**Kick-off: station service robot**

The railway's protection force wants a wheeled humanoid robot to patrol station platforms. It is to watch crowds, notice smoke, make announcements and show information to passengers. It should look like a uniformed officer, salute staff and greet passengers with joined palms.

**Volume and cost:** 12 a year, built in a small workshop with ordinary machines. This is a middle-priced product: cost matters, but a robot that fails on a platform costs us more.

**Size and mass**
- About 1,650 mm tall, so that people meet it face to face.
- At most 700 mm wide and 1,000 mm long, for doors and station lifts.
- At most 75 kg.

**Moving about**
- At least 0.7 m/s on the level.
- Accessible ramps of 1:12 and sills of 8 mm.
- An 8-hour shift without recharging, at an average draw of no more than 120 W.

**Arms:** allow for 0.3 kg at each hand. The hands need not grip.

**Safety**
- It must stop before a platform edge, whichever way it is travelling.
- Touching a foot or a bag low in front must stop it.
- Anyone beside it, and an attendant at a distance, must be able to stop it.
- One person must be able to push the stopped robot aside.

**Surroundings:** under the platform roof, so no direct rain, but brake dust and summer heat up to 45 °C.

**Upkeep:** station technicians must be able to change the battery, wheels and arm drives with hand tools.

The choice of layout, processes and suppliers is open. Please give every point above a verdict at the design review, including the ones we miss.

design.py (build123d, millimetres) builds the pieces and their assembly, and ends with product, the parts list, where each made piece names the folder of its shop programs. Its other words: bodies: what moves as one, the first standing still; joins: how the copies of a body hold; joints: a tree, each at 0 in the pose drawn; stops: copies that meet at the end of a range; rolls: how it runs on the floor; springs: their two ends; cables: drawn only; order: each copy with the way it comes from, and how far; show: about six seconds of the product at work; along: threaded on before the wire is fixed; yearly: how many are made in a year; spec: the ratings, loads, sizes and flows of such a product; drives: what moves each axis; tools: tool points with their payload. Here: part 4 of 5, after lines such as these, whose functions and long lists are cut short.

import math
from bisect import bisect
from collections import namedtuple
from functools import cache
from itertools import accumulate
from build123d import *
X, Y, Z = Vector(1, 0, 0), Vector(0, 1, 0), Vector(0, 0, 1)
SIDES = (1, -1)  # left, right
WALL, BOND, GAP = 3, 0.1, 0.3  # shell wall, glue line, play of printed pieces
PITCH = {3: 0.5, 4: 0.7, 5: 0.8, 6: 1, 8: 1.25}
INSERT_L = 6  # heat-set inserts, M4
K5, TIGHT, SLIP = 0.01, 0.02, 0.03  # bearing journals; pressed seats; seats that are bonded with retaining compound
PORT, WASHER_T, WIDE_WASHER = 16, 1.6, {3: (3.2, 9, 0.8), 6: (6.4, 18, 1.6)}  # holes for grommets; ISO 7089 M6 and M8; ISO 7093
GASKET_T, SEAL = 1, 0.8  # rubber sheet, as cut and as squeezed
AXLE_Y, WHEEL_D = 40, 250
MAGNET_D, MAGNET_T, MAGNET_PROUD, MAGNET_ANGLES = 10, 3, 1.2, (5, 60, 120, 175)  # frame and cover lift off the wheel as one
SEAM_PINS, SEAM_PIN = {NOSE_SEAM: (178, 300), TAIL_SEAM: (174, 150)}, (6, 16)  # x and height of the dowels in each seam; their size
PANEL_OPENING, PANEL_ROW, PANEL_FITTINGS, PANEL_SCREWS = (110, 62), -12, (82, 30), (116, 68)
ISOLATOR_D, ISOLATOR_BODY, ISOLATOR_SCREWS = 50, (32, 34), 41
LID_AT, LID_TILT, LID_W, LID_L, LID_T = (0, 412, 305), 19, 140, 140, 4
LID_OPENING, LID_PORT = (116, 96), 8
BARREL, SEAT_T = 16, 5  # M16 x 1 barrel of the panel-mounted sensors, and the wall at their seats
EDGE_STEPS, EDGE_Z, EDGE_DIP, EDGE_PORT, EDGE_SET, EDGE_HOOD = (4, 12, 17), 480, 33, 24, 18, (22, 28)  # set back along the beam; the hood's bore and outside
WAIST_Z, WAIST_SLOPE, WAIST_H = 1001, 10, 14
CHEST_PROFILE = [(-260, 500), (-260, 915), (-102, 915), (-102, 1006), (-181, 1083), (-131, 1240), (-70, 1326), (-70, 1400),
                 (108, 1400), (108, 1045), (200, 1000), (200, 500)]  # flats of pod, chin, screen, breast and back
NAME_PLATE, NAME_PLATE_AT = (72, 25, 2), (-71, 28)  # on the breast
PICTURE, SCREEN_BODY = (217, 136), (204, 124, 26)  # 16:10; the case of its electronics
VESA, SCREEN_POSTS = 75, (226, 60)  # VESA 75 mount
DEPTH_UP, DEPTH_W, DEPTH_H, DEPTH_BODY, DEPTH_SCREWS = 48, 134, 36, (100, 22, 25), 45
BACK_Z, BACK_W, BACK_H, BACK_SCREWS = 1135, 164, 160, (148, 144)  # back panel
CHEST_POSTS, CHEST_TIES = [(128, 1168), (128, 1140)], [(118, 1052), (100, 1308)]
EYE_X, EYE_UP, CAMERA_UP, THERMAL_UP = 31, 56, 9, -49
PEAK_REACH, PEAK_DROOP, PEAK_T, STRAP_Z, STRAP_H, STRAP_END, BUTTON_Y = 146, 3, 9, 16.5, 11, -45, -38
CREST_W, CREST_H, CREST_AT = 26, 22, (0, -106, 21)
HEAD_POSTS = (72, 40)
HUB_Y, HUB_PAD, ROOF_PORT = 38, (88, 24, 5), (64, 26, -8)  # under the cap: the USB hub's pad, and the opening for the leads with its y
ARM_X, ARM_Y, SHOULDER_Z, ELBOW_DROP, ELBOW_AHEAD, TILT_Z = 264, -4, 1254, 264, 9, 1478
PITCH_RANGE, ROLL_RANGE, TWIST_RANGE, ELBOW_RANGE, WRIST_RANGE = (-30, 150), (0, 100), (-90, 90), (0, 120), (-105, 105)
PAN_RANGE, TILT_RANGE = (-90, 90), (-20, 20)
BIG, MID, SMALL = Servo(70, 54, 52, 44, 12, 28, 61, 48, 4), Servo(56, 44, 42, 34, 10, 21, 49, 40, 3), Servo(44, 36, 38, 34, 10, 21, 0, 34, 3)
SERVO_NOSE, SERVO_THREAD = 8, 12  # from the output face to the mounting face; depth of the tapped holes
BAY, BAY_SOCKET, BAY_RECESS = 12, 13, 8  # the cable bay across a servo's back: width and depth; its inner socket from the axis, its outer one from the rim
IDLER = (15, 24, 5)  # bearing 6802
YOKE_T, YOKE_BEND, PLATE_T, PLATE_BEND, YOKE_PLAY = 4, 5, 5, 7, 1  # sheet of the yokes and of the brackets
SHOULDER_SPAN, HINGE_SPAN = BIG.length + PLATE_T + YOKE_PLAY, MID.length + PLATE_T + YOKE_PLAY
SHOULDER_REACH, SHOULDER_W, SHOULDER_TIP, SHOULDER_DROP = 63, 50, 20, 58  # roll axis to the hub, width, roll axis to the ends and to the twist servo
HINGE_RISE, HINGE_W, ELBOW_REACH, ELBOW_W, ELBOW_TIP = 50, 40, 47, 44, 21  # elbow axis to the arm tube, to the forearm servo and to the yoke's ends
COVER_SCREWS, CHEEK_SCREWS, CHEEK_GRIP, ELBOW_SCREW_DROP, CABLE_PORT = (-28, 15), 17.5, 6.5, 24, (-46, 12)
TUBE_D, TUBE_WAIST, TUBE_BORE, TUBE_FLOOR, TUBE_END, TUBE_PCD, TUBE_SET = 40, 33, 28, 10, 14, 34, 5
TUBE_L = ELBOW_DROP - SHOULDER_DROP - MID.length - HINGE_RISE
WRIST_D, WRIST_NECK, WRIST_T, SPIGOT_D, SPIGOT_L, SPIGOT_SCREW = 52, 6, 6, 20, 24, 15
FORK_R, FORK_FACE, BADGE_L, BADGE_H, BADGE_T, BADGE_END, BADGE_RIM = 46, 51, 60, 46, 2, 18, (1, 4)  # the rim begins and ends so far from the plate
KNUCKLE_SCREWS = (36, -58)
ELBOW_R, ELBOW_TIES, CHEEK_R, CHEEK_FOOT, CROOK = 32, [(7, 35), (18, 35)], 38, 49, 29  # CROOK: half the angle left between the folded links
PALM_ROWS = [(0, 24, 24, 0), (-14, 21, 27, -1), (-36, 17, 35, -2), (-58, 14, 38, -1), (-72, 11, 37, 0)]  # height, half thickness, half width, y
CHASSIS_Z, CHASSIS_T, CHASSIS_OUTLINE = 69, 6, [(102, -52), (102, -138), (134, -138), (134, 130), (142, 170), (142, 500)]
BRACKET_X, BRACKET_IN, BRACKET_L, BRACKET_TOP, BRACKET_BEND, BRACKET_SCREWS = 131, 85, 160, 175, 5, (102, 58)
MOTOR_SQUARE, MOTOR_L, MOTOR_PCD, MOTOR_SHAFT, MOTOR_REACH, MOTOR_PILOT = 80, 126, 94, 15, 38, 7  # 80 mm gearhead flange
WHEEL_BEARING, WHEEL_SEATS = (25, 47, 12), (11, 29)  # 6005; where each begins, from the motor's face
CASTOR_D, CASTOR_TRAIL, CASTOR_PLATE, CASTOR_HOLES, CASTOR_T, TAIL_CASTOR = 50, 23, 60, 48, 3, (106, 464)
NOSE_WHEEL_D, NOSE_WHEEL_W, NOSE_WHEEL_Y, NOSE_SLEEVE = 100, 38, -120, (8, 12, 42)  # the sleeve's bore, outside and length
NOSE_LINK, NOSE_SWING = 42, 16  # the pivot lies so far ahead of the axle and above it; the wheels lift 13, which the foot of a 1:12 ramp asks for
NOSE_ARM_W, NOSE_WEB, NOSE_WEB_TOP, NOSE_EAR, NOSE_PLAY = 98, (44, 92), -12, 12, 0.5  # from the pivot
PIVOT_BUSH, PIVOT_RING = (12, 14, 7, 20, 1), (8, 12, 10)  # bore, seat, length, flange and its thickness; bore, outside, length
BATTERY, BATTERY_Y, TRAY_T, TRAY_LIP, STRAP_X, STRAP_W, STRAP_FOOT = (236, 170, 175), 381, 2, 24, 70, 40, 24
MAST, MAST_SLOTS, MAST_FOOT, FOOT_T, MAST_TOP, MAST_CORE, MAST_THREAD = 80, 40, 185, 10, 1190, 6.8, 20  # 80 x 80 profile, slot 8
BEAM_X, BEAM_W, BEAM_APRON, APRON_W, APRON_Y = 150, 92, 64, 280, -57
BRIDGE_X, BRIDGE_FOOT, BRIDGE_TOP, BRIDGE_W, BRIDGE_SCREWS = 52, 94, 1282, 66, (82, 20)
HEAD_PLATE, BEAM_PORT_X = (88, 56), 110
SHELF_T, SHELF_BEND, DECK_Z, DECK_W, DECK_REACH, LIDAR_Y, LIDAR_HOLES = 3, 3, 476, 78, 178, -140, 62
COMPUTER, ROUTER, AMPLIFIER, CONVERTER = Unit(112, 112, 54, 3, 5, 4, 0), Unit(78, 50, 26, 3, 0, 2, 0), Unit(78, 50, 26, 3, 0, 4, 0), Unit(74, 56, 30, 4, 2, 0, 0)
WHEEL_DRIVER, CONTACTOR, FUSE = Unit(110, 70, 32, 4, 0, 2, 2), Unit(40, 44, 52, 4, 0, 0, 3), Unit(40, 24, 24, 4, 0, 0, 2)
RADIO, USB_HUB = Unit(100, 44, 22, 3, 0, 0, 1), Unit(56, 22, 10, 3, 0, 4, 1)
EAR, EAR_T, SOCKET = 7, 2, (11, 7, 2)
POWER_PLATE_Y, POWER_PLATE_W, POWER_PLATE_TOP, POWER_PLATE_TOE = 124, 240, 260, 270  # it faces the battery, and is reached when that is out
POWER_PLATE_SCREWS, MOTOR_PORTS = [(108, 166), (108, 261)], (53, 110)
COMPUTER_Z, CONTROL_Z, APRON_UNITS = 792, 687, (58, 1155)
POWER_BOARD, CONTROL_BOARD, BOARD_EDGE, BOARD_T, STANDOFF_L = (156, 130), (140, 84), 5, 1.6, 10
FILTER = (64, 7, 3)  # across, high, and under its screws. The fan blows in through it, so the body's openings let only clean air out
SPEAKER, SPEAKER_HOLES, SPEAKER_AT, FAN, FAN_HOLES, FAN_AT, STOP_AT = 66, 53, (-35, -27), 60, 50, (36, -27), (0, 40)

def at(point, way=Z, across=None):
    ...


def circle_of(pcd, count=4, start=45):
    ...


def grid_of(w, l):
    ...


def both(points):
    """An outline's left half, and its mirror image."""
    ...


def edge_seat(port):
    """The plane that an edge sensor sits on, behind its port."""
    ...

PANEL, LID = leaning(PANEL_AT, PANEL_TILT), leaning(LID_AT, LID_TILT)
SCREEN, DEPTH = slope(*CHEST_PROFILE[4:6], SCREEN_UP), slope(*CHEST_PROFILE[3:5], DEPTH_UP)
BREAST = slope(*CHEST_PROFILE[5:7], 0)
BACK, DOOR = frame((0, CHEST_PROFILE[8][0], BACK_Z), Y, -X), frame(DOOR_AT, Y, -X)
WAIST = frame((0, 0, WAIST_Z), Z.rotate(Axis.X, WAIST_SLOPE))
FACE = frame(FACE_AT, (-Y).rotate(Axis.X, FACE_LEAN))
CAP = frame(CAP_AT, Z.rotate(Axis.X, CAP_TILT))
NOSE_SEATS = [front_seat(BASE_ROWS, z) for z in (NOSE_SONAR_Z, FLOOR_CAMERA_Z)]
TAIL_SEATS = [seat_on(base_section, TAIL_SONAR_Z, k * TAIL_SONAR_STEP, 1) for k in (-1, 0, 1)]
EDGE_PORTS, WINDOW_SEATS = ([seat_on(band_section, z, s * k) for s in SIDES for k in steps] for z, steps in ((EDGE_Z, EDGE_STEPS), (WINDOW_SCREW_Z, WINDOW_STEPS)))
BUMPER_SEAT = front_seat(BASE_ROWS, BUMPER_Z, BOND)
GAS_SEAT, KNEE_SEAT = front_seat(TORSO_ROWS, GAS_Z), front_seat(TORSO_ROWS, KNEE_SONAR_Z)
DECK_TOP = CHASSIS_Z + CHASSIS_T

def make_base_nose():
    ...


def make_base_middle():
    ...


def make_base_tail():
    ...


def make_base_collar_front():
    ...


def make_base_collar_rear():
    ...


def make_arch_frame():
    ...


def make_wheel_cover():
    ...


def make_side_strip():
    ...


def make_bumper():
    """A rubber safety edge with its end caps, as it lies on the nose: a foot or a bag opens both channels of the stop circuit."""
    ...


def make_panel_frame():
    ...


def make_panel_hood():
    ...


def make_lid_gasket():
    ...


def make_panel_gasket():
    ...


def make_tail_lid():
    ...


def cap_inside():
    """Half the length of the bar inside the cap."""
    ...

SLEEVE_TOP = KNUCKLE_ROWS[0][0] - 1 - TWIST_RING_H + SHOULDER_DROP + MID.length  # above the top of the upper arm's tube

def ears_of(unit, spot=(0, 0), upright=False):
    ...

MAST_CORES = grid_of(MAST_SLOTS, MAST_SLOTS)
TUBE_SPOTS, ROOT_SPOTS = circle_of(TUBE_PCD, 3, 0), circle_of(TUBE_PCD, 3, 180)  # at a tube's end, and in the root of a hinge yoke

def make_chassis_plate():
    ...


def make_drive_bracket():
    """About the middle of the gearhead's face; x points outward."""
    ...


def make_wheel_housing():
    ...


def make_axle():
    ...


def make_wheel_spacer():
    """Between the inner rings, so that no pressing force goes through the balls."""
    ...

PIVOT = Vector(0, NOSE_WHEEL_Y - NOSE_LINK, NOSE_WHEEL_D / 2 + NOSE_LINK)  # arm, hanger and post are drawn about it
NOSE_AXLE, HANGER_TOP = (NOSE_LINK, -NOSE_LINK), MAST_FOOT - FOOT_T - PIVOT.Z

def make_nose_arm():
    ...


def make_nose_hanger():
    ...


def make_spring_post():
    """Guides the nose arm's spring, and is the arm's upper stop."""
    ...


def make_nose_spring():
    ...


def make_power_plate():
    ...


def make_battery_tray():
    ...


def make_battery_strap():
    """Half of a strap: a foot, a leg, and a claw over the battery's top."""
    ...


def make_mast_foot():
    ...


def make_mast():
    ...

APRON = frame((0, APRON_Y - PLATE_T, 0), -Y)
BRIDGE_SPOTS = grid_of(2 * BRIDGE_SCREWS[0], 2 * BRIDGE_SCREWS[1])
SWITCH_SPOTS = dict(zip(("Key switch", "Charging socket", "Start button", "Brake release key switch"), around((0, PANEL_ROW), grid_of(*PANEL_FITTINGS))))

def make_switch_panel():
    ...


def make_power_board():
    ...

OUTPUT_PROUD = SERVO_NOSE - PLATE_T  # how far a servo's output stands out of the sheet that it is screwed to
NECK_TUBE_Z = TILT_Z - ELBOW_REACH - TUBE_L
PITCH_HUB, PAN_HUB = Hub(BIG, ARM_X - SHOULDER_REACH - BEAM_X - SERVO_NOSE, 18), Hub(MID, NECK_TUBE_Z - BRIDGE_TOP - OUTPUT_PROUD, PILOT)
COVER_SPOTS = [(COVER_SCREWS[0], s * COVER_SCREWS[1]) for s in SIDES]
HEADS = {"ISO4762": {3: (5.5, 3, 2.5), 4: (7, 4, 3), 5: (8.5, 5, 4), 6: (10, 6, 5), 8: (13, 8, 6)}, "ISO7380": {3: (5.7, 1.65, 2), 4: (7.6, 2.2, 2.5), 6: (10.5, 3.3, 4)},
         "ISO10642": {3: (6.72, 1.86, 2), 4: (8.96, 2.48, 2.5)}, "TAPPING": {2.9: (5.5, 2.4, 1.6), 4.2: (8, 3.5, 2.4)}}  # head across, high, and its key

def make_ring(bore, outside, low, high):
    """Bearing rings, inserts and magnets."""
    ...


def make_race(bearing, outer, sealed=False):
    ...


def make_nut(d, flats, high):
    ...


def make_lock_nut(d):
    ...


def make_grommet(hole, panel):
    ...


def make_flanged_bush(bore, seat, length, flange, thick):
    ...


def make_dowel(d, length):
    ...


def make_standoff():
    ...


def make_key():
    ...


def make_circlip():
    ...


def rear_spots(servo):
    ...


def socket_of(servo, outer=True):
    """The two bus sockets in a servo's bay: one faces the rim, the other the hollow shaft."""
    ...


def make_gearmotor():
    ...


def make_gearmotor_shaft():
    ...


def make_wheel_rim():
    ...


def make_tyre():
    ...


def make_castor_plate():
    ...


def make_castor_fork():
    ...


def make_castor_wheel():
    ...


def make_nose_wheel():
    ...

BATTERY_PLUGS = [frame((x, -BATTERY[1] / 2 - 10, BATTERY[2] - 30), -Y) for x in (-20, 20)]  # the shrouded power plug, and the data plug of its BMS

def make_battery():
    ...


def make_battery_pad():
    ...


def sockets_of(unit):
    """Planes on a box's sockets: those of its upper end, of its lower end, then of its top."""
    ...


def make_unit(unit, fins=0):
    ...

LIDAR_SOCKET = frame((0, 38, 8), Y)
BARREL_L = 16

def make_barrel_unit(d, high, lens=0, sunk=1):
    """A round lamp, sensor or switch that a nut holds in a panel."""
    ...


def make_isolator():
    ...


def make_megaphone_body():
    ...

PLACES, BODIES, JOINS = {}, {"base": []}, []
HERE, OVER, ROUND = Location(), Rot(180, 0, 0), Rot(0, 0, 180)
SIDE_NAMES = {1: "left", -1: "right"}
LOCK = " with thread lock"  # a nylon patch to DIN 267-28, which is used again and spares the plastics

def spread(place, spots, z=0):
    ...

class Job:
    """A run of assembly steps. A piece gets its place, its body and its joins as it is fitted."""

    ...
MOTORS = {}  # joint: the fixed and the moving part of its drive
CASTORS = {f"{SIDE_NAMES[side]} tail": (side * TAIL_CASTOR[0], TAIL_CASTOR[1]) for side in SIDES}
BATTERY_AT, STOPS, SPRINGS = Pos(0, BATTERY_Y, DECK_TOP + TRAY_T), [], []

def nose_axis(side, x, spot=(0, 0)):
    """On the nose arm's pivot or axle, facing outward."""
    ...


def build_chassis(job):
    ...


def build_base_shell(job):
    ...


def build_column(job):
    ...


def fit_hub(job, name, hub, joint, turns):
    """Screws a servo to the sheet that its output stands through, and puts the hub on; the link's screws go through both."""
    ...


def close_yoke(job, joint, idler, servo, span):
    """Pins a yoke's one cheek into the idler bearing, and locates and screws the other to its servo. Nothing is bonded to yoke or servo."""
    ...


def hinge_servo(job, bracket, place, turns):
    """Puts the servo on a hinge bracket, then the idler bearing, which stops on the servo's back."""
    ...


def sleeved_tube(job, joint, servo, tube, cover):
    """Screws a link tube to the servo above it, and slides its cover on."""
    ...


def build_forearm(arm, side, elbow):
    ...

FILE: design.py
def build_arm(side, shoulder, halves):
    """On the bench, from the shoulder knuckle to the hand."""
    name = SIDE_NAMES[side]
    arm, fork, upper = Job(f"{name} arm", f"{name} knuckle"), f"{name} shoulder fork", f"{name} upper arm"
    tube, elbow = shoulder * Pos(0, 0, -SHOULDER_DROP - MID.length), shoulder * Pos(0, -ELBOW_AHEAD, -ELBOW_DROP)
    bracket, web = arm.fit("Shoulder bracket", shoulder), shoulder * at((0, SHOULDER_SPAN / 2 - YOKE_PLAY, 0), Y)
    MOTORS[f"{name} arm twist"] = arm.servo("Medium", tube * at((0, 0, 0), -Z, Y * side), Z, upper, X)
    arm.screw("Cap screw M3x12", shoulder, circle_of(MID.rear_pcd), PLATE_T - SHOULDER_DROP)
    MOTORS[f"{name} shoulder roll"] = arm.servo("Large", shoulder * at((0, -SHOULDER_SPAN / 2, 0), -Y, -X), Z, fork, -X * side)
    arm.screw("Countersunk screw M4x12", web, circle_of(BIG.rear_pcd))
    arm.bearing("Idler bearing", web * Pos(0, 0, -IDLER[2]), Z, fork, glue=bracket)
    arm.fit("Knuckle outer", halves, X)
    arm.fit("Knuckle inner", halves, -X)
    arm.screw("Tapping screw 2.9x16", halves * at((0, 0, 0), -X, -Y), both([KNUCKLE_SCREWS]), 6)
    arm.body = upper
    cover = Job(f"{upper} sleeve", upper)
    sleeve = cover.fit("Arm sleeve", tube)
    cover.fit("Twist ring", tube * Pos(0, 0, SLEEVE_TOP), glue=sleeve)
    cover.fit("Elbow ring", elbow, -Z, glue=sleeve)
    sleeved_tube(arm, f"{name} arm twist", MID, tube, cover)
    bracket = arm.fit("Hinge bracket", elbow, -Z)
    arm.screw("Cap screw M3x12", tube * OVER, TUBE_SPOTS, TUBE_L + PLATE_T)
    arm.fit("Grommet", tube * OVER * Pos(0, 0, TUBE_L))
    MOTORS[f"{name} elbow"] = hinge_servo(arm, bracket, elbow, f"{name} elbow fork")
    arm.fit("Elbow knuckle front", elbow, -Y)
    arm.fit("Elbow knuckle rear", elbow, Y)
    arm.screw("Tapping screw 2.9x16", elbow * at((0, 0, 0), Y, -X), [(-x, z) for x, z in ELBOW_TIES], 6)
    build_forearm(arm, side, elbow)
    return arm


def build_shoulder(job, side):
    name, shoulder = SIDE_NAMES[side], Pos(side * ARM_X, ARM_Y, SHOULDER_Z)
    fork, halves = f"{name} shoulder fork", shoulder * Rot(0, 0, 90 - 90 * side)
    pitch = at((side * (BEAM_X + PLATE_T), ARM_Y, SHOULDER_Z), X * side, -Y * side)
    MOTORS[f"{name} shoulder pitch"] = job.servo("Large", pitch * Pos(0, 0, OUTPUT_PROUD), [Z * -10, Y * -120], fork, Y)
    fit_hub(job, "Shoulder hub", PITCH_HUB, f"{name} shoulder pitch", fork)
    job.body = fork
    place = shoulder * Rot(0, 90 - 90 * side, 0)
    yoke = job.fit("Shoulder yoke", place, X)
    job.fit("Yoke bush", place * at((CABLE_PORT[0], -SHOULDER_SPAN / 2 - YOKE_T, 0), -Y), travel=20, glue=yoke)
    job.screw("Cap screw M4x55", pitch, circle_of(BIG.out_pcd), OUTPUT_PROUD + PITCH_HUB.length + YOKE_T)
    job.mount(build_arm(side, shoulder, halves), halves, X)  # the roll servo's lead slides into the cheek's slot
    close_yoke(job, f"{name} shoulder roll", shoulder * at((0, 0, 0), Y), BIG, SHOULDER_SPAN)
    for way, letter in zip(SIDES, "AB"):
        cover, seat = job.fit(f"Shoulder cover {letter}", halves, Y * way), halves * at((0, 0, 0), Y * way, X)
        job.screw("Cap screw M3x10", seat, COVER_SPOTS, SHOULDER_SPAN / 2 + YOKE_T + 6)
        job.fit("Shoulder plate", seat * Pos(0, 0, FORK_FACE), travel=30, glue=cover)
    job.body = "base"


TILT = Pos(0, -ELBOW_AHEAD, TILT_Z)


def build_neck(job):
    top, pan = Pos(0, 0, MAST_TOP), Pos(0, 0, BRIDGE_TOP)
    job.fit("Shoulder beam", top)
    job.fit("Grommet", spread(top, both([(BEAM_PORT_X, ARM_Y)])))
    job.screw("Cap screw M8x20", top, MAST_CORES, PLATE_T)
    for name, unit, place in zip(("Router", "Amplifier"), (ROUTER, AMPLIFIER), spread(APRON.location, both([APRON_UNITS]))):
        job.box(name, unit, place)
    bridge = Job("neck bridge")
    bridge.fit("Neck bridge", top * Pos(0, 0, PLATE_T))
    MOTORS["head pan"] = bridge.servo("Medium", pan * Pos(0, 0, OUTPUT_PROUD), -Z, "neck", -X)
    fit_hub(bridge, "Neck hub", PAN_HUB, "head pan", "neck")
    job.mount(bridge)
    job.screw("Cap screw M5x12", top, BRIDGE_SPOTS, 2 * PLATE_T)
    job.body = "neck"
    job.fit("Link tube", Pos(0, 0, NECK_TUBE_Z) * ROUND * OVER, -Z)
    job.screw("Cap screw M3x50", HERE, circle_of(MID.out_pcd), NECK_TUBE_Z + TUBE_FLOOR)
    job.fit("Hinge yoke", TILT)
    job.screw("Cap screw M3x12", HERE, ROOT_SPOTS, NECK_TUBE_Z + TUBE_L + YOKE_T)
    job.fit("Grommet", Pos(0, 0, NECK_TUBE_Z + TUBE_L))
    job.body = "base"


def build_chest(job):
    screen, depth, back = SCREEN.location, DEPTH.location, BACK.location
    posts, seam = at((0, APRON_Y - PLATE_T, 0), Y, -X), at((0, ARM_Y, 0), Y, -X)
    group, behind = Job("chest front"), screen * Rot(0, 180, 0) * Pos(0, 0, SCREEN_BODY[2])
    front = group.fit("Chest front", HERE)
    for place, spots in ((behind, grid_of(*SCREEN_POSTS)), (posts, both(CHEST_POSTS)), (seam, both(CHEST_TIES))):
        group.inserts(4, place, spots, front)
    group.fit({"Screen": None, "Screen glass": None}, screen)
    group.fit("Screen bracket", behind, travel=20)
    group.screw("Button screw M4x8", behind, grid_of(VESA, VESA) + grid_of(*SCREEN_POSTS), TRAY_T)
    group.fit("Screen bezel", screen, glue=front)
    pod, floor = Job("camera pod"), -DEPTH_BODY[2] - WALL
    JOINS.append([pod.fit("Camera pod", depth), front, "glue"])
    pod.fit("Depth camera", depth * Pos(0, 0, floor))
    pod.screw("Cap screw M3x10", depth * OVER, [(s * DEPTH_SCREWS / 2, 0) for s in SIDES], WALL - floor)
    group.mount(pod, depth)
    group.fit("Name plate", BREAST.location * Pos(*NAME_PLATE_AT), travel=30, glue=front)
    group.fit("Waist pod", at((0, CHEST_PROFILE[2][0], WAIST_Z), -Y), travel=30, glue=front)
    job.mount(group, way=-Y, travel=260)
    job.screw("Cap screw M4x10", posts, both(CHEST_POSTS), PLATE_T)
    group = Job("chest back")
    group.inserts(4, back, grid_of(*BACK_SCREWS), group.fit("Chest back", HERE))
    job.mount(group, WAIST.location, Y, 260)
    job.screw("Cap screw M4x12", seam, both(CHEST_TIES), 6)
    group, stop = Job("back panel"), back * Pos(*STOP_AT, SHELF_T)
    group.fit("Back panel", back)
    group.fit({"Stop button body": None, "Stop button head": "stop button"}, stop)
    group.fit("Stop button nut", stop * Pos(0, 0, 2 - SHELF_T), -Z, 20)
    group.fit("Stop button contacts", stop, -Z, 30)
    group.fit("Speaker", back * Pos(*SPEAKER_AT), -Z)
    group.screw("Button screw M3x5", back * Pos(*SPEAKER_AT) * OVER, grid_of(SPEAKER_HOLES, SPEAKER_HOLES), EAR_T)
    group.fit("Fan", back * Pos(*FAN_AT), -Z)
    group.fit("Fan filter", back * Pos(*FAN_AT, SHELF_T), travel=30)
    group.screw("Tapping screw 4.2x16", back * Pos(*FAN_AT), grid_of(FAN_HOLES, FAN_HOLES), SHELF_T + FILTER[2])
    job.mount(group, back)
    job.screw("Button screw M4x8", back, grid_of(*BACK_SCREWS), SHELF_T)


FACE_FITTINGS = [("Eye lamp", (EYE_X, EYE_UP)), ("Eye lamp", (-EYE_X, EYE_UP)), ("Face camera", (0, CAMERA_UP)), ("Thermal camera", (0, THERMAL_UP))]


def build_head(job):
    plate, cap = Pos(0, 0, TILT_Z + HINGE_RISE), CAP.location
    group = Job("tilt drive", "head")
    bracket = group.fit("Hinge bracket", TILT)
    group.fit("Head plate", plate)
    group.screw("Cap screw M3x10", plate * OVER, TUBE_SPOTS, PLATE_T)
    MOTORS["head tilt"] = hinge_servo(group, bracket, TILT, "neck")
    job.mount(group)
    job.body = "neck"
    close_yoke(job, "head tilt", TILT * at((0, 0, 0), -X), MID, HINGE_SPAN)
    job.body = "base"
    collar = job.fit("Neck collar", HERE, travel=260, rests=["Chest front-1", "Chest back-1"])
    job.fit("Neck sleeve", Pos(0, 0, TILT_Z), travel=260, rests=collar)
    group, job.body = Job("head", "head"), "head"
    shell = group.fit("Head shell", HERE)
    buttons = [cap * at((side * cap_inside(), BUTTON_Y, STRAP_Z), X * side) for side in SIDES]
    for seat in buttons:
        group.inserts(6, seat, [(0, 0)], shell)
    face = Job("face", "head")
    JOINS.append([face.fit("Face panel", FACE.location), shell, "glue"])
    for name, spot in FACE_FITTINGS:
        face.fitting(name, FACE.location * Pos(*spot, SEAT_T))
    group.mount(face, FACE.location)
    pad = cap * Pos(0, HUB_Y, HUB_PAD[2])  # the face's leads are plugged on the bench and stay with the shell; the neck's one lead is plugged from above
    group.fit("USB hub", pad)
    group.screw("Tapping screw 2.9x9.5", pad, ears_of(USB_HUB), EAR_T)
    job.mount(group, travel=200)
    job.screw("Cap screw M4x12", plate, grid_of(*HEAD_POSTS), YOKE_T + 6)
    group = Job("cap", "head")
    strap = group.fit("Cap strap", cap * Pos(0, 0, STRAP_Z - STRAP_H / 2), -Y, glue=group.fit("Cap", cap))
    group.fit("Cap badge", cap * at(CREST_AT, -Y), glue=strap)
    job.mount(group, cap)
    for seat in buttons:
        job.bolt("Button screw M6x25", seat * Pos(0, 0, 14))


ROBOT = Job("robot")
build_chassis(ROBOT)
build_base_shell(ROBOT)
build_column(ROBOT)
build_neck(ROBOT)
for side in SIDES:
    build_shoulder(ROBOT, side)
build_chest(ROBOT)
build_head(ROBOT)


# ---------------------------------------------------------------- cables
# Rails
#   25.6 V battery, 40 A fuse, isolator: power board, charging socket (10 A fuse). A strap bonds its minus to the chassis.
#   25.6 V drives, behind two contactors in series, on plugs of 23 A a contact: wheel driver (20 A fuse; 7.6 A rated, 15 A peak; both motors
#     with brakes and encoders), each arm (15 A; 5.4 A rated, 11 A peak), neck (5 A; 1.6 A rated). The servos of a limb are chained socket to
#     socket, each with its own driver and encoder. Their leads are loose FEP wires, two of 1 mm2 and a twisted pair for RS-485:
#     they twist in the hollow shafts. A lead is plugged into its servo's inner socket before the bracket covers the bay, and its far end is threaded
#     through the shaft and onward with bare crimped contacts, which then clip into their plug in the open.
#   25.6 V logic, behind the key switch (7.5 A; 4.4 A at full load): converter, radio stop receiver, brake release (1 A) and the stop circuit. Each of its
#     two channels runs through a contact of the receiver, of the bumper and of the stop button, to a self-holding relay, a contactor and a relay in
#     the feed of the wheels' brakes. Start works only while the mirror contacts of both contactors are shut. The second contactor closes when a
#     resistor has charged the drives. All drop if the control board's heartbeat ends. Either channel then cuts the wheels' brake coils, whatever the
#     motors feed back; the shoulders' brakes close, and forearms and head sink against their gearing.
#     With the main key on, a second key frees the wheels while it is held against its spring, so that the stopped robot can be pushed. Its NC contact
#     opens the stop circuit, and the controller reads the brakes' feed: it allows no start while that is live.
#   12 V 10 A, converter, fused on the control board: computer 5 A, screen, router and lidar 1 A each, amplifier 4 A, the board and its fan 1.5 A.
#   5 V 1 A, control board: sonars, gas sensor, edge sensors. 5 V USB, computer: depth and floor camera, and the hub for the head's cameras and lamps.
# Mean power on patrol: electronics 62 W, wheels 25 W (rolling half of the time), servos and coils 18 W. 90% of 1024 Wh lasts 8.8 h at 105 W.
# The wheel driver slows the robot with the motors' rated torque at most; the peak is for sills.
# The controller reads both 25.6 V rails and the BMS, and goes to charge while the battery can still free the brakes.
# Cables cross the lidar's plane in the mast's shadow, where ties hold them to its slots.

CABLES = []
POWER_PORTS = {"battery": (-58, 20), "contactors": (-58, -4), "wheels": (5, -50), "left arm": (5, -31), "right arm": (5, -12), "neck": (5, 7), "charge": (5, 25),
               "key": (5, 41), "converter": (-2, 56), "bus": (27, 58), "radio": (53, 58), "stop": (72, 42), "start": (72, 26), "coil a": (72, 10), "coil b": (72, -10),
               "bms": (72, -28), "release": (72, -45), "bumper": (44, -43), "brake drive": (60, -58), "left brake": (46, -58), "right brake": (32, -58)}  # on the board
CONTROL_PORTS = {"supply": (61, 20), "computer": (42, 34), "screen": (24, 34), "router": (6, 34), "lidar": (-12, 34), "amplifier": (-30, 34), "fan": (-52, 35),
                 "usb": (-67, -2), "bus": (63, -8), "nose sonar": (-52, -35), "knee sonar": (-38, -35), "gas": (-24, -35), "tail sonars": (-6, -35),
                 "left edges": (16, -35), "right edges": (38, -35)}


def cable(d, *corners, finish="black rubber"):
    """Straight runs and round bends. A name among the corners is the body that carries those after it."""
    body, stops = "base", []
    for corner in corners:
        if isinstance(corner, str):
            body = corner
        else:
            stops.append((body, Vector(corner)))
    ways = [(b - a).normalized() for (_, a), (_, b) in zip(stops, stops[1:])]
    through = [(*stops[0], ways[0])]
    for (body, point), before, after in zip(stops[1:], ways, ways[1:]):
        setback = 3.05 * d * math.tan(math.radians(before.get_angle(after)) / 2)
        through += [(body, point - before * setback, before), (body, point + after * setback, after)] if setback > 0.3 else [(body, point, after)]
    through.append((*stops[-1], ways[-1]))
    CABLES.append({"d": d, "finish": finish, "through": [[body, [round(v, 2) for v in point], [round(v, 4) for v in way]] for body, point, way in through]})


def plug(plane, face, stand, spot=(0, 0)):
    """A socket on a plane's axis, and the corner in front of it."""
    return [plane.from_local_coords((*spot, face)), plane.from_local_coords((*spot, face + stand))]


def behind(seat, stand=24, spot=(0, 0)):
    return plug(seat, -BARREL_L, -stand, spot)


def lead(d, start, *way, end, **look):
    """From one plug, round corners, to another."""
    cable(d, *start, *way, *end[::-1], **look)


def box_plug(name, unit, k, stand=24, copy=0):
    return plug(Plane(PLACES[name][copy] * sockets_of(unit)[k].location), 0, stand)


def power_plug(port, stand=45):
    return plug(Plane(PLACES["Power board"][0]), BOARD_T, stand, POWER_PORTS[port])


def control_plug(port, stand=30):
    return plug(Plane(PLACES["Control board"][0]), BOARD_T, stand, CONTROL_PORTS[port])


def riser(x, y=66, low=330):
    """Up behind the mast, through the lidar's plane."""
    return [(x, y, low), (x, y, 590)]


def over_plate(x):
    """From the power board's plugs to the mast."""
    return (x, 170, POWER_PLATE_TOP + 34)


def duct(x, y, top):
    """Up the side of the mast."""
    return [(x, y, 630), (x, y, top)]


def wire_power():
    power, data = (plug(Plane(BATTERY_AT * seat.location), 0, 30) for seat in BATTERY_PLUGS)
    panel, red = PANEL.offset(SEAL + SHELF_T), {"finish": "red rubber"}
    isolator = [plug(panel, -ISOLATOR_BODY[1], -30, (s * 9, PANEL_ROW)) for s in SIDES]
    lead(6, power, end=box_plug("Main fuse", FUSE, 0, 40), **red)
    lead(6, box_plug("Main fuse", FUSE, 1, 50), (-60, 200, 300), end=isolator[0], **red)
    lead(6, isolator[1], (70, 200, 290), end=power_plug("battery", 60), **red)
    lead(6, power, end=power_plug("battery", 70))
    earth = Vector(*POWER_PLATE_SCREWS[0], DECK_TOP + SHELF_T + HEADS["ISO4762"][5][1])
    lead(5, power_plug("battery", 28), end=[earth, earth + Z * 60], finish="green rubber")
    lead(3, data, end=power_plug("bms", 70))
    main = [[box_plug("Contactor", CONTACTOR, k, 30, copy) for k in (0, 2)] for copy in (0, 1)]
    lead(6, power_plug("contactors", 30), end=main[0][0], **red)
    lead(6, main[0][1], end=main[1][1], **red)
    lead(6, power_plug("contactors", 65), end=main[1][0], **red)
    for copy, port in enumerate(("coil a", "coil b")):
        lead(4, power_plug(port), end=box_plug("Contactor", CONTACTOR, 1, 40, copy))
    lead(6, power_plug("wheels", 30), end=box_plug("Wheel driver", WHEEL_DRIVER, 3, 44))
    lead(3, power_plug("brake drive", 30), end=box_plug("Wheel driver", WHEEL_DRIVER, 2, 24))
    for side, name in SIDE_NAMES.items():
        socket, port = Vector(side * (BRACKET_X - 78), AXLE_Y + 46, WHEEL_D / 2), Vector(side * MOTOR_PORTS[0], POWER_PLATE_Y, MOTOR_PORTS[1])
        driver = box_plug("Wheel driver", WHEEL_DRIVER, side > 0, 17)
        lead(6, driver, port + Vector(-2, 20, 0), port + Vector(-2, -8, 0), end=[socket - X * 2, socket + Vector(-2, 8, 0)])
        lead(3, power_plug(f"{name} brake", 26), port + Vector(3.5, 28, 0), port + Vector(3.5, -10, 0), end=[socket + X * 4, socket + Vector(4, 8, 0)])
    for port, spot, x in zip(("key", "charge", "start", "release"), SWITCH_SPOTS.values(), (-20, -30, 20, 30)):
        lead(4, power_plug(port), (x, 196, 290), end=behind(panel, 30, spot))
    lead(5, power_plug("radio"), end=box_plug("Radio stop receiver", RADIO, 0, 34))
    lead(4, power_plug("bumper", 56), over_plate(-70), (-70, -60, POWER_PLATE_TOP + 34), (-34, -190, 220), (-10, -190, 150), end=plug(BUMPER_SEAT, 0, -18))
    lead(4, power_plug("stop"), over_plate(-36), *riser(-36), *duct(-60, 24, 1080), (-60, 72, STOP_AT[1] + BACK_Z), end=[BACK.offset(SHELF_T).from_local_coords((10, STOP_AT[1], -39))])
    into = box_plug("Converter", CONVERTER, 0, 30)
    lead(4, power_plug("converter"), over_plate(30), (into[1].X, into[1].Y, POWER_PLATE_TOP + 34), end=into)
    lead(5, power_plug("bus"), over_plate(-10), *riser(-26), end=control_plug("bus"))


def wire_supplies():
    """12 V from the converter to the control board, and from its fuses on."""
    out = box_plug("Converter", CONVERTER, 1, 30)
    lead(4, out, (out[1].X, out[1].Y, 250), (60, 90, 262), (-16, 90, 280), *riser(-16), (-60, 96, 630), end=control_plug("supply", 44))
    lead(4, control_plug("computer", 30.4), end=box_plug("Computer", COMPUTER, 8)[:1])
    for port, x, end in (("screen", 66, plug(SCREEN, -SCREEN_BODY[2], -20, (9, 0))), ("router", 54, box_plug("Router", ROUTER, 0)), ("amplifier", -54, box_plug("Amplifier", AMPLIFIER, 0))):
        side = math.copysign(1, x)
        lead(3, control_plug(port, 52), (side * 90, 104, 712), (side * 90, 10, 760), (x, 0, 880), (x, 0, 1040), (x, -60, 1080), *[(12, -100, 1110)] * (port == "screen"), end=end)
    lidar = plug(Plane(PLACES["Lidar"][0] * LIDAR_SOCKET.location), 0, 16)
    for start, x in ((control_plug("lidar", 44), 48), (box_plug("Computer", COMPUTER, 7, 14), -48)):
        lead(3, start, (x / 2, 96, 620), *riser(x - math.copysign(10, x), 60, lidar[0].Z)[::-1], (x, 30, lidar[0].Z), (x, -56, lidar[0].Z), end=lidar)
    cable(3, *control_plug("fan", 52), (44, 108, 736), (44, 108, 880), (44, 72, 960), (-40, 63, 1070), *plug(BACK, -25, -20, FAN_AT)[::-1])


def wire_sensors():
    for seat in map(edge_seat, EDGE_PORTS):
        side, low = int(math.copysign(1, seat.origin.X)), EDGE_Z - 20
        way = [(side * 64, 56, low), (side * 64, seat.origin.Y / 2, low)] if seat.origin.Y < 0 else [(side * 44, 84, low)]
        lead(3, control_plug(f"{SIDE_NAMES[side]} edges"), *riser(side * 32, 56, low)[::-1], *way, end=behind(seat, 13))
    lead(3, control_plug("nose sonar"), *riser(28, 66, 430)[::-1], (66, 30, 400), (66, -80, 380), (20, -140, 330), end=behind(NOSE_SEATS[0]))
    lead(3, control_plug("knee sonar"), (60, 70, 600), (70, -70, 620), (30, -84, 650), end=behind(KNEE_SEAT, 22))
    lead(3, control_plug("gas"), (70, 70, 596), (84, -80, 590), (20, -110, 560), end=behind(GAS_SEAT))
    flank = BATTERY[0] / 2 + 16
    for seat in TAIL_SEATS:
        side = math.copysign(1, round(seat.origin.X))
        lead(3, control_plug("tail sonars"), *riser(side * 8)[::-1], (side * flank, 150, 280), (side * flank, 260, 210), (side * flank, 480, 190), end=behind(seat, 18))


def wire_column():
    def up(k):
        socket, corner = box_plug("Computer", COMPUTER, k)
        return [socket, (corner.X, corner.Y, 1020)]
    lead(5, up(0), (58, 24, 1056), (56, -50, 1090), (-6, -100, 1104), end=plug(SCREEN, -SCREEN_BODY[2], -22, (-9, 0)))
    lead(4, up(1), (70, 30, 1050), (70, -40, 1070), end=box_plug("Router", ROUTER, 1, 30))
    lead(4, up(3), (-50, 34, 1050), (-50, -56, 1075), end=plug(DEPTH, -DEPTH_BODY[2] - WALL, -42))
    lead(3, up(4), (-70, 30, 1050), (-70, -40, 1070), end=box_plug("Amplifier", AMPLIFIER, 1, 30))
    lead(4, box_plug("Computer", COMPUTER, 6, 18), end=control_plug("usb", 40))
    lead(4, box_plug("Computer", COMPUTER, 5, 14), (38, 100, 620), *riser(36, 80, 430)[::-1], (74, 30, 400), (74, -80, 380), (30, -130, 260), end=behind(NOSE_SEATS[1]))
    lead(3, box_plug("Amplifier", AMPLIFIER, 2, 40), (-62, -30, 1060), (-56, 54, 1050), (35, 54, 1060), end=plug(BACK, -33, -20, SPEAKER_AT))
    lead(4, box_plug("Amplifier", AMPLIFIER, 3, 50), *duct(-48, -26, 1040)[::-1], (-56, 30, 612), *riser(-2)[::-1], (0, 150, 280), (0, 330, 266),
         end=plug(LID, 21, -48))
    rear, bend, top = 54, TILT_Z - 32, box_plug("USB hub", USB_HUB, 4, 24)
    outer, inner = (socket_of(MID, way) + Z * (BRIDGE_TOP + OUTPUT_PROUD) for way in (True, False))
    lead(4, power_plug("neck"), over_plate(20), *riser(18), (54, 48, 606), *duct(48, 16, 1080), (48, rear, 1120), (16, rear, 1160), end=[outer, (0, rear, outer.Z)])
    tilt = TILT.position + Vector(HINGE_SPAN / 2 + socket_of(MID).Z, 0, socket_of(MID).Y)
    cable(4, inner + X * 2.2, (2.2, 0, inner.Z), (2.2, 0, BRIDGE_TOP), "neck", (2.2, 0, NECK_TUBE_Z + 60), (2.2, 0, bend), (0, 38, bend),
          (0, 38, TILT_Z), "head", (-6, 32, TILT_Z + 36), tilt + Z * 16, tilt)
    cable(4, *up(2), (-14, rear, 1060), (-14, rear, MAST_TOP + 20), (-2.2, 0, MAST_TOP + 20), (-2.2, 0, BRIDGE_TOP), "neck", (-2.2, 0, NECK_TUBE_Z + 60), (-2.2, 0, bend),
          (0, -44, bend), (0, -44, TILT_Z), "head", (0, -44, TILT_Z + HINGE_RISE), CAP.from_local_coords((0, ROOF_PORT[2], CAP.to_local_coords(top[1]).Z)), *top[::-1])
    for k, (_, spot) in zip((3, 0, 2, 1), FACE_FITTINGS):
        socket, back = box_plug("USB hub", USB_HUB, k, 26), behind(FACE.offset(SEAT_T), 12, spot)
        cable(3, "head", *socket, (socket[1].X, -46, TILT_Z + HINGE_RISE + 16), *[(socket[1].X, -80, TILT_Z + 36)] * (back[1].Z < TILT_Z + 20), *back[::-1])


def wire_arm(side):
    """In at each servo's one socket, out at its other."""
    name, shoulder = SIDE_NAMES[side], Vector(side * ARM_X, ARM_Y, SHOULDER_Z)
    fork, knuckle, upper, lower = (f"{name} {link}" for link in ("shoulder fork", "knuckle", "upper arm", "elbow fork"))
    def near(x, y, z):
        return shoulder + Vector(side * x, y, z)
    elbow, port, crown, big, mid = shoulder + Vector(0, -ELBOW_AHEAD, -ELBOW_DROP), CABLE_PORT[0], 4.8 - FORK_FACE, socket_of(BIG), socket_of(MID)
    pitch, roll, twist, bay = BEAM_PORT_X - ARM_X, -SHOULDER_SPAN / 2 - big.Z, -SHOULDER_DROP - BAY / 2, HINGE_SPAN / 2 + mid.Z  # the middles of the bays
    lead(5, power_plug(f"{name} arm"), over_plate(side * 44), *riser(side * 44, 76), (side * 58, 24, 606), *duct(side * 56, -12, 1040), near(pitch, 0, -130), end=[near(pitch, 0, -big.Y)])
    cable(4, near(pitch, 0, -BAY_SOCKET), near(pitch, 0, 0), near(pitch + 30, 0, 0), fork, near(port - 24, 0, 0), near(port - 4, 0, 0), near(port - 1.5, -26, 0), near(port + 1, crown, 0),
          near(0, crown, 0), knuckle, near(0, roll - 16, 0), near(0, roll, 0), near(0, roll, -BAY_SOCKET))
    cable(4, knuckle, near(0, roll, -big.Y), near(0, roll, -big.Y - 12.4), near(mid.Y + 13.5, 0, -big.Y - 12.4), near(mid.Y + 13.5, 0, twist), near(mid.Y, 0, twist))
    cable(4, knuckle, near(BAY_SOCKET, 0, twist), near(0, 0, twist), near(0, 0, twist - 16), upper, near(0, 0, 100 - ELBOW_DROP), elbow + Vector(-2, 7, 70), elbow + Vector(-2, 7, 43),
          elbow + Vector(bay, 0, 28), elbow + Vector(bay, 0, mid.Y))
    cheek, floor = HINGE_SPAN / 2 + YOKE_T, -ELBOW_REACH - BAY / 2
    cable(4, upper, elbow + Vector(bay, 0, BAY_SOCKET), elbow + X * bay, elbow + X * (bay + 14), lower, elbow + X * (cheek + 9), elbow + Vector(cheek + 5.4, 12.5, -20),
          elbow + Vector(cheek + 2.6, ELBOW_AHEAD, floor), elbow + Vector(socket_of(SMALL).Y, ELBOW_AHEAD, floor))


wire_power()
wire_supplies()
wire_sensors()
wire_column()
for side in SIDES:
    wire_arm(side)



WHITE, GOLD, RED, NAVY, BLACK = "#f2efe6 paint", "#d2a226 paint", "#c0141e paint", "#1b1b48 paint", "black paint"
MADE = [
    ("PETG", WHITE, "Base nose, Base middle, Base tail, Base collar front, Base collar rear, Wheel cover, Panel hood, Tail lid, Shin ring, Column, Column door, Chest front, Chest back, Head shell"),
    ("PETG", GOLD, "Arch frame, Panel frame, Chevron left, Chevron right, Waist ring, Neck collar, Cap"),
    ("PETG", BLACK, "Face panel"),
    ("PETG", "black plastic", "Side strip, Lid cleat, Waist pod, Cap strap"),
    ("resin", GOLD, "Shin stripe left, Shin stripe right"),
    ("rubber", "black rubber", "Lid gasket, Panel gasket"),
    ("resin", "#c8c8c8 paint", "Cap badge"),
    ("resin", WHITE, "Arm sleeve, Forearm sleeve"),
    ("resin", RED, "Shoulder cover A, Shoulder cover B, Elbow cheek output, Elbow cheek idler"),
    ("resin", NAVY, "Knuckle outer, Knuckle inner, Elbow knuckle front, Elbow knuckle rear"),
    ("resin", BLACK, "Hand left, Hand right"),
    ("resin", "black plastic", "Port liner, Twist ring, Elbow ring, Forearm cuff, Wrist ring, Camera pod"),
    ("acrylic", GOLD, "Screen bezel"),
    ("acrylic", "black plastic", "Lidar window front, Lidar window left, Lidar window right, Name plate"),
    ("mild steel S235", "zinc steel", "Chassis plate, Drive bracket, Nose arm, Battery tray, Battery strap"),
    ("structural steel S355", "zinc steel", "Nose hanger, Shoulder yoke, Shoulder bracket"),
    ("steel C45", "blackened steel", "Axle"),
    ("stainless steel 303", "stainless steel", "Idler pin, Large pilot flange, Medium pilot flange, Wheel spacer"),
    ("spring steel", "bright steel", "Nose spring"),
    ("aluminium 5052-H32", "aluminium", "Mast foot, Power plate, Lidar shelf, Waist shelf, Electronics tray, Shoulder beam, Neck bridge, Screen bracket, Head plate, "
                                        "Shoulder plate, Hinge bracket, Hinge yoke, Switch panel"),
    ("aluminium 5052-H32", WHITE, "Back panel"),
    ("aluminium 6063-T6", "aluminium", "Mast"),
    ("aluminium 6061-T6", "aluminium", "Wheel housing, Shoulder hub, Neck hub, Link tube, Wrist flange, Pilot ring, Spring post"),
    ("FR4", "green plastic", "Power board, Control board")]
STANDARDS = {"Cap": "ISO4762", "Button": "ISO7380", "Countersunk": "ISO10642", "Tapping": "TAPPING"}


def threads(d, spots, start, end, male=False, pitch=None):
    return [{"male": male, "d": d, "pitch": pitch or PITCH[d], "from": [x, y, start], "to": [x, y, end]} for x, y in spots]


def bought(name, grams, finish="black plastic", material="ABS", *tapped):
    return {"bought": name, "grams": grams, "finish": finish, "material": material, **({"threads": sum(tapped, [])} if tapped else {})}


def barrel_unit(name, grams, finish="black plastic"):
    return bought(name, grams, finish, "ABS", threads(BARREL, [(0, 0)], 0, -BARREL_L, True, 1))


def servo_pieces(size, servo, name, grams):
    front = threads(servo.m, circle_of(servo.front_pcd), -SERVO_NOSE, -SERVO_NOSE - SERVO_THREAD) if servo.front_pcd else []
    return {f"{size} servo case": bought(name, grams[0], "#2a2a2a paint", "aluminium", front, threads(servo.m, rear_spots(servo), -servo.length, SERVO_THREAD - servo.length)),
            f"{size} servo output": bought(name, grams[1], "bright steel", "steel", threads(servo.m, circle_of(servo.out_pcd), 0, -SERVO_THREAD))}


def bearing_pieces(piece, name):
    return {f"{piece} bearing {ring} ring": {"bought": name} for ring in ("outer", "inner")}


GEARMOTOR = "brushless geared servo motor 24 V 60 W 3000 rpm, 50:1, 8 N m at the output, 80 mm flange, encoder, spring brake 0.2 N m"
CASTOR, OMNI_WHEEL = "swivel castor 50 mm, polyurethane, 40 kg, plate 60 x 60", "double omni wheel 100 x 38, 18 rubber rollers, ball bearings on a sleeve for M8, 40 kg"
WHEEL = "drive wheel 250 x 42, solid rubber on aluminium, 80 kg"
MEGAPHONE, MONITOR = "horn loudspeaker 8 ohm 15 W, megaphone style, with foot", "touch display module 10.1 inch with cased HDMI driver, 12 V 6 W, VESA 75"
STOP = "emergency stop button 22 mm, 40 mm head, twist release, 2 NC"
BOUGHT = {
    **{name: {"bought": f"{STANDARDS[name.split()[0]]} {name.split()[2]}"} for name in PLACES if " screw " in name and not name.startswith("Black")},
    f"Black button screw M4x8{LOCK}": {"bought": "ISO7380 M4x8", "finish": "blackened steel"},
    **servo_pieces("Large", BIG, "geared servo actuator 24 V 45 W, 70 mm, 160:1, 15 N m, crossed roller output bearing for 60 N m, hollow shaft, spring brake 0.2 N m, absolute encoder, RS-485", (430, 130)),
    **servo_pieces("Medium", MID, "geared servo actuator 24 V 20 W, 56 mm, 120:1, 6 N m, crossed roller output bearing for 30 N m, hollow shaft, absolute encoder, RS-485", (200, 60)),
    **servo_pieces("Small", SMALL, "geared servo actuator 24 V 8 W, 44 mm, 100:1, 1.5 N m, crossed roller output bearing for 15 N m, hollow shaft, absolute encoder, RS-485", (95, 35)),
    **bearing_pieces("Wheel", "BEARING 6005"), **bearing_pieces("Idler", "BEARING 6802"),
    "Gearmotor": bought(GEARMOTOR, 2300, "#303030 paint", "aluminium", threads(6, circle_of(MOTOR_PCD), 0, -SERVO_THREAD)),
    "Gearmotor shaft": bought(GEARMOTOR, 100, "bright steel", "steel"),
    "Key": bought("parallel key DIN6885 A 5 x 5 x 20, steel C45", 3.7, "bright steel", "steel C45"),
    "Circlip": bought("shaft circlip DIN 471 25 x 1.2, groove 23.9 x 1.3", 1.8, "blackened spring steel", "spring steel"),
    "Wheel rim": bought(WHEEL, 720, "aluminium", "aluminium"), "Tyre": bought(WHEEL, 680, "black rubber", "rubber"),
    "Tail castor plate": bought(CASTOR, 100, "zinc steel", "mild steel"), "Tail castor fork": bought(CASTOR, 110, "zinc steel", "mild steel"),
    "Tail castor wheel": bought(CASTOR, 45, "dark grey plastic", "polyurethane"),
    "Nose wheel": bought(OMNI_WHEEL, 320, "dark grey plastic", "aluminium"), "Nose wheel sleeve": bought(OMNI_WHEEL, 21, "bright steel", "steel"),
    "Pivot bush": bought("flanged composite bush 12 x 14 x 7, flange 20", 3.4, "zinc steel", "mild steel"),
    "Pivot ring": bought("inner ring IR 8 x 12 x 10, hardened and ground", 4.9, "ground steel", "bearing steel"),
    **{name: {"bought": f"ISO2338 {name.split()[1]}"} for name in PLACES if name.startswith("Dowel")},
    "Battery": bought("LiFePO4 battery pack 25.6 V 40 Ah with BMS protection and thermistor, shrouded plug, RS-485", 10000, "#23456b plastic"),
    "Battery pad": bought("self-adhesive EPDM foam pad 40 x 30 x 3", 0.5, "black foam", "foam"),
    "Main fuse": bought("MIDI fuse 40 A in covered holder", 45), "Contactor": bought("DC contactor 50 A with mirror contact, coil 24 V 2 W", 190),
    "Battery isolator": bought("battery isolator switch 48 V 100 A, rotary, panel mounted, sealed", 110, "#c9c4b0 plastic"), "USB hub": bought("four-port USB hub module 5 V", 10),
    "Converter": bought("DC-DC converter 24 V to 12 V 10 A", 240, "aluminium", "aluminium"),
    "Wheel driver": bought("two-channel brushless motor driver 24 V 2 x 10 A with brake outputs, RS-485", 320, "aluminium", "aluminium"),
    "Computer": bought("embedded vision computer 12 V 30 W with heat sink", 720, "#303030 paint", "aluminium"),
    "Router": bought("4G and Wi-Fi router 12 V 5 W", 180), "Amplifier": bought("audio amplifier 12 V 2 x 15 W, class D", 120),
    "Radio stop receiver": bought("radio emergency stop receiver 24 V 1 W, two relay contacts", 110, "yellow plastic"),
    "Lidar": bought("2D lidar 360 degrees, 30 m, 12 V 3 W", 190), "Edge sensor": barrel_unit("infrared time-of-flight cliff sensor M16, 2 m, 5 V", 12),
    "Depth camera": bought("stereo depth camera 5 V 2 W, USB", 75, "#202020 paint", "aluminium", threads(3, [(s * DEPTH_SCREWS / 2, 0) for s in SIDES], 0, 9)),
    "Screen": bought(MONITOR, 620, "black plastic", "ABS", threads(4, grid_of(VESA, VESA), -SCREEN_BODY[2], 8 - SCREEN_BODY[2])),
    "Screen glass": bought(MONITOR, 70, "#2d4a66 plastic", "glass"),
    "Sonar": barrel_unit("ultrasonic range sensor M16, 5 V", 20), "Floor camera": barrel_unit("wide-angle camera M16, 5 V, USB", 30),
    "Gas sensor": barrel_unit("smoke and gas sensor head M16, 5 V 1 W", 25, "grey plastic"), "Eye lamp": barrel_unit("LED signal lamp 32 mm, amber, M16, 5 V 0.5 W", 15, "#f0a020 plastic"),

    "Face camera": barrel_unit("camera 1080p with four infrared lamps, M16, 5 V 2 W, USB", 45, "#b8b8b8 plastic"), "Thermal camera": barrel_unit("thermal camera M16, 5 V 0.5 W, USB", 15),
    "Key switch": barrel_unit("key switch 16 mm, 30 V 10 A", 25, "chrome"), "Charging socket": barrel_unit("charging socket GX16, 4 poles, female, 30 V 10 A", 18, "chrome"),
    "Start button": barrel_unit("push button 16 mm, 30 V 3 A", 14, "chrome"),
    "Brake release key switch": barrel_unit("key switch 16 mm, spring return, 1 NO and 1 NC, 30 V 3 A", 25, "chrome"),
    "Bumper": bought("self-adhesive rubber safety edge 28 x 12, 420 long with end caps, two NC contact chains, 30 V 1 A", 130, "black rubber", "rubber"),
    "Panel nut": bought("panel nut M16 x 1, 20 across flats", 4, "zinc steel", "brass", threads(BARREL, [(0, 0)], 0, 4, False, 1)),
    "Megaphone body": bought(MEGAPHONE, 520, "#a81420 plastic"), "Megaphone horn": bought(MEGAPHONE, 230, "white plastic"),
    "Speaker": bought("voice loudspeaker, 66 mm square frame, 4 ohm 5 W", 110, "black paint", "steel"), "Fan": bought("cooling fan 60 mm, 12 V 2 W, ball bearing", 55),
    "Fan filter": bought("filter guard for a 60 mm fan, with washable foam mat 45 ppi", 12),
    "Stop button body": bought(STOP, 14, "yellow plastic", "PA6", threads(22, [(0, 0)], -13, -0.5, True, 1.5)), "Stop button head": bought(STOP, 14, "red plastic", "PA6"),
    "Stop button nut": bought(STOP, 4, "grey plastic", "PA6", threads(22, [(0, 0)], -8, -2, False, 1.5)), "Stop button contacts": bought(STOP, 28, "grey plastic", "PA6"),
    "Slot nut": bought("T-slot nut for profile, slot 8, M6, drop-in with ball, steel", 13.8, "zinc steel", "mild steel", threads(6, [(0, 0)], 1.2, -6.4)),
    "Standoff": bought("male-female hexagon standoff M3 x 10 + 6, 5.5 across flats, brass", 2.2, "brass", "brass", threads(3, [(0, 0)], -0.75, -6, True), threads(3, [(0, 0)], STANDOFF_L, 4)),
    "Neck sleeve": bought("corrugated PVC duct 114 mm (4.5 inch), 122 outside, cuffed, cut to 150 long", 170, "black plastic", "PVC"),
    "Yoke bush": bought("nylon cable bush 12 x 10 x 4", 0.16, "white plastic", "PA6"), "Flange bush": bought("nylon cable bush 10 x 8 x 8", 0.25, "white plastic", "PA6"),
    "Plate grommet": bought("rubber grommet for a 16 mm hole in 3 mm plate, bore 12", 0.8, "black rubber", "rubber"),
    "Lid grommet": bought("rubber grommet for an 8 mm hole in 4 mm plate, bore 4", 0.4, "black rubber", "rubber"),
    "Grommet": bought("rubber grommet for a 16 mm hole in 5 mm plate, bore 12", 1, "black rubber", "rubber"), "Washer M6": {"bought": "ISO7089 M6"},
    "Insert M4": {"bought": "INSERT M4x6"}, "Insert M6": {"bought": "INSERT M6x10"}, "Magnet": {"bought": "MAGNET 10x3"}, "Lock nut M6": {"bought": "ISO7040 M6"},
    "Lock nut M8": {"bought": "ISO7040 M8"}, "Washer M8": {"bought": "ISO7089 M8"},
    "Rubber washer M4": bought("EPDM washer 4.3 x 9 x 1", 0.06, "black rubber", "rubber"),
    "Washer M3": bought("wide washer ISO 7093 M3, 3.2 x 9 x 0.8", 0.35, "zinc steel", "mild steel"),
    "Wide washer M6": bought("wide washer ISO 7093 M6, 6.4 x 18 x 1.6", 2.8, "zinc steel", "mild steel")}

JOINTS, DRIVES = [], []


def hinge(name, on, moves, point, axis, limits=None, rated=0, speed=0, brake=False):
    # ranges are the controller's, and among people it limits each servo's current to what the arm's own weight needs; ranges and ratings are estimates
    JOINTS.append({"name": name, "type": "hinge", "on": on, "moves": moves, "at": list(point), "axis": list(axis), **({"range": list(limits)} if limits else {})})
    if rated:
        DRIVES.append({"joint": name, "by": MOTORS[name], "rated": rated, "peak": 2 * rated, "speed": speed, "brake": brake})


for side, name in SIDE_NAMES.items():
    shoulder, elbow = (side * ARM_X, ARM_Y, SHOULDER_Z), (side * ARM_X, ARM_Y - ELBOW_AHEAD, SHOULDER_Z - ELBOW_DROP)
    hinge(f"{name} wheel", "base", f"{name} wheel", (side * BRACKET_X, AXLE_Y, WHEEL_D / 2), X, None, 8, 360, True)
    hinge(f"{name} shoulder pitch", "base", f"{name} shoulder fork", shoulder, -X, PITCH_RANGE, 15, 60, True)
    hinge(f"{name} shoulder roll", f"{name} shoulder fork", f"{name} knuckle", shoulder, -Y * side, ROLL_RANGE, 15, 60, True)
    hinge(f"{name} arm twist", f"{name} knuckle", f"{name} upper arm", shoulder, -Z * side, TWIST_RANGE, 6, 90)
    hinge(f"{name} elbow", f"{name} upper arm", f"{name} elbow fork", elbow, -X, ELBOW_RANGE, 6, 90)
    hinge(f"{name} forearm twist", f"{name} elbow fork", f"{name} forearm", shoulder[:2] + elbow[2:], -Z * side, WRIST_RANGE, 1.5, 90)
hinge("head pan", "base", "neck", (0, 0, BRIDGE_TOP), Z, PAN_RANGE, 6, 60)
hinge("head tilt", "neck", "head", TILT.position, X, TILT_RANGE, 6, 45)
hinge("nose arm", "base", "nose arm", PIVOT, X, (0, NOSE_SWING))
for side, name in SIDE_NAMES.items():
    hinge(f"{name} nose wheel", "nose arm", f"{name} nose wheel", nose_axis(side, (NOSE_ARM_W + NOSE_SLEEVE[2]) / 2, NOSE_AXLE).position, X)
for name, (x, y) in CASTORS.items():
    hinge(f"{name} swivel", "base", f"{name} fork", (x, y, CHASSIS_Z), Z)
    hinge(f"{name} castor", f"{name} fork", f"{name} castor", (x, y + CASTOR_TRAIL, CASTOR_D / 2), X)
JOINTS.append({"name": "stop button", "type": "slide", "on": "base", "moves": "stop button", "at": list(BACK.from_local_coords((*STOP_AT, 42))), "axis": [0, -1, 0],
               "range": [0, 5], "holds_by": ["Stop button head-1", "Stop button body-1"]})

ARM_AXES = ("shoulder pitch", "shoulder roll", "arm twist", "elbow", "forearm twist")
HANGING, SALUTE, GREETING = (0, 0, 0, 0, 0), (130, 38, 62, 110, 15), (62, 0, 47.5, 82, -23)


def pose(arm, *names):
    return {f"{name} {axis}": angle for name in names for axis, angle in zip(ARM_AXES, arm)}


SHOW = [{"move": {"roll": 700, "head pan": 55}, "seconds": 1.6}, {"move": {"roll": 1400, "head pan": -45}, "seconds": 1.8},
        {"move": {"head pan": 0, "head tilt": -6, **pose(SALUTE, "right")}, "seconds": 2}, {"light": True, "seconds": 0.6},
        {"move": {"head tilt": 0, **pose(HANGING, "right")}, "seconds": 2}, {"move": {"head tilt": 18, **pose(GREETING, "left", "right")}, "seconds": 1.5},
        {"move": {"head tilt": 0, **pose(HANGING, "left", "right")}, "seconds": 1.5}]
FINGERTIP = SHOULDER_Z - ELBOW_DROP - ELBOW_REACH - SMALL.length - TUBE_L - WRIST_NECK - WRIST_T + PALM_ROWS[-1][0]

if __name__ == "__main__":
    assembly = Compound(children=[
        PLACES["Chassis plate"][0] * make_chassis_plate(),  # Chassis plate-1
        PLACES["Nose hanger"][0] * make_nose_hanger(),  # Nose hanger-1
        PLACES["Spring post"][0] * make_spring_post(),  # Spring post-1
        PLACES["Nose spring"][0] * make_nose_spring(),  # Nose spring-1
        PLACES["Nose arm"][0] * make_nose_arm(),  # Nose arm-1
        *[p * make_flanged_bush(*PIVOT_BUSH) for p in PLACES["Pivot bush"]],  # Pivot bush
        *[p * make_ring(PIVOT_RING[0], PIVOT_RING[1] - SLIP, 0, PIVOT_RING[2]) for p in PLACES["Pivot ring"]],  # Pivot ring
        *[p * make_ring(*NOSE_SLEEVE[:2], -NOSE_SLEEVE[2] / 2, NOSE_SLEEVE[2] / 2) for p in PLACES["Nose wheel sleeve"]],  # Nose wheel sleeve
        *[p * make_nose_wheel() for p in PLACES["Nose wheel"]],  # Nose wheel
        *[p * make_lock_nut(8) for p in PLACES["Lock nut M8"]],  # Lock nut M8
        PLACES["Washer M8"][0] * make_ring(8.4, 16, 0, WASHER_T),  # Washer M8-1
        *[p * make_ring(*WIDE_WASHER[6][:2], 0, WIDE_WASHER[6][2]) for p in PLACES["Wide washer M6"]],  # Wide washer M6
        *[p * make_castor_plate() for p in PLACES["Tail castor plate"]],  # Tail castor plate
        *[p * make_castor_fork() for p in PLACES["Tail castor fork"]],  # Tail castor fork
        *[p * make_castor_wheel() for p in PLACES["Tail castor wheel"]],  # Tail castor wheel
        *[p * make_wheel_spacer() for p in PLACES["Wheel spacer"]],  # Wheel spacer
        *[p * make_wheel_housing() for p in PLACES["Wheel housing"]],  # Wheel housing
        *[p * make_race(WHEEL_BEARING, outer=True, sealed=True) for p in PLACES["Wheel bearing outer ring"]],  # Wheel bearing outer ring
        *[p * make_race(WHEEL_BEARING, outer=False) for p in PLACES["Wheel bearing inner ring"]],  # Wheel bearing inner ring
        *[p * make_axle() for p in PLACES["Axle"]],  # Axle
        *[p * make_circlip() for p in PLACES["Circlip"]],  # Circlip
        *[p * make_gearmotor() for p in PLACES["Gearmotor"]],  # Gearmotor
        *[p * make_gearmotor_shaft() for p in PLACES["Gearmotor shaft"]],  # Gearmotor shaft
        *[p * make_key() for p in PLACES["Key"]],  # Key
        *[p * make_drive_bracket() for p in PLACES["Drive bracket"]],  # Drive bracket
        *[p * make_wheel_rim() for p in PLACES["Wheel rim"]],  # Wheel rim
        *[p * make_tyre() for p in PLACES["Tyre"]],  # Tyre
        PLACES["Power plate"][0] * make_power_plate(),  # Power plate-1
        *[p * make_grommet(PORT, SHELF_T) for p in PLACES["Plate grommet"]],  # Plate grommet
        PLACES["Wheel driver"][0] * make_unit(WHEEL_DRIVER),  # Wheel driver-1
        *[p * make_unit(CONTACTOR) for p in PLACES["Contactor"]],  # Contactor
        PLACES["Main fuse"][0] * make_unit(FUSE),  # Main fuse-1
        *[p * make_standoff() for p in PLACES["Standoff"]],  # Standoff
        PLACES["Power board"][0] * make_power_board(),  # Power board-1
        PLACES["Battery tray"][0] * make_battery_tray(),  # Battery tray-1
        PLACES["Battery"][0] * make_battery(),  # Battery-1
        *[p * make_battery_pad() for p in PLACES["Battery pad"]],  # Battery pad
        *[p * make_battery_strap() for p in PLACES["Battery strap"]],  # Battery strap
        PLACES["Mast"][0] * make_mast(),  # Mast-1
        PLACES["Mast foot"][0] * make_mast_foot(),  # Mast foot-1
        PLACES["Converter"][0] * make_unit(CONVERTER, fins=9),  # Converter-1
        PLACES["Base nose"][0] * make_base_nose(),  # Base nose-1
        *[p * make_barrel_unit(23, 7, lens=14) for p in PLACES["Sonar"]],  # Sonar
        *[p * make_nut(BARREL, 20, 4) for p in PLACES["Panel nut"]],  # Panel nut
        PLACES["Floor camera"][0] * make_barrel_unit(33, 7, lens=20, sunk=3),  # Floor camera-1
        *[p * make_dowel(*SEAM_PIN) for p in PLACES["Dowel 6x16"]],  # Dowel 6x16
        PLACES["Base middle"][0] * make_base_middle(),  # Base middle-1
        PLACES["Base collar front"][0] * make_base_collar_front(),  # Base collar front-1
        PLACES["Base collar rear"][0] * make_base_collar_rear(),  # Base collar rear-1
        PLACES["Base tail"][0] * make_base_tail(),  # Base tail-1
        *[p * make_ring(6, 7, -10, 0) for p in PLACES["Insert M6"]],  # Insert M6
        *[p * make_ring(4, 5, -INSERT_L, 0) for p in PLACES["Insert M4"]],  # Insert M4
        PLACES["Bumper"][0] * make_bumper(),  # Bumper-1
        *[p * make_ring(0, MAGNET_D, 0, MAGNET_T) for p in PLACES["Magnet"]],  # Magnet
        PLACES["Panel frame"][0] * make_panel_frame(),  # Panel frame-1
        PLACES["Panel gasket"][0] * make_panel_gasket(),  # Panel gasket-1
        PLACES["Switch panel"][0] * make_switch_panel(),  # Switch panel-1
        PLACES["Key switch"][0] * make_barrel_unit(22, 9, lens=9, sunk=2),  # Key switch-1
        PLACES["Charging socket"][0] * make_barrel_unit(22, 12, lens=14, sunk=9),  # Charging socket-1
        PLACES["Start button"][0] * make_barrel_unit(20, 4, lens=14),  # Start button-1
        PLACES["Brake release key switch"][0] * make_barrel_unit(22, 9, lens=9, sunk=2),  # Brake release key switch-1
        PLACES["Battery isolator"][0] * make_isolator(),  # Battery isolator-1
        PLACES["Panel hood"][0] * make_panel_hood(),  # Panel hood-1
        *[p * make_arch_frame() for p in PLACES["Arch frame"]],  # Arch frame
        *[p * make_wheel_cover() for p in PLACES["Wheel cover"]],  # Wheel cover
        *[p * make_side_strip() for p in PLACES["Side strip"]],  # Side strip
        PLACES["Tail lid"][0] * make_tail_lid(),  # Tail lid-1
        PLACES["Lid gasket"][0] * make_lid_gasket(),  # Lid gasket-1
        PLACES["Lid grommet"][0] * make_grommet(LID_PORT, LID_T),  # Lid grommet-1
        PLACES["Megaphone body"][0] * make_megaphone_body(),  # Megaphone body-1
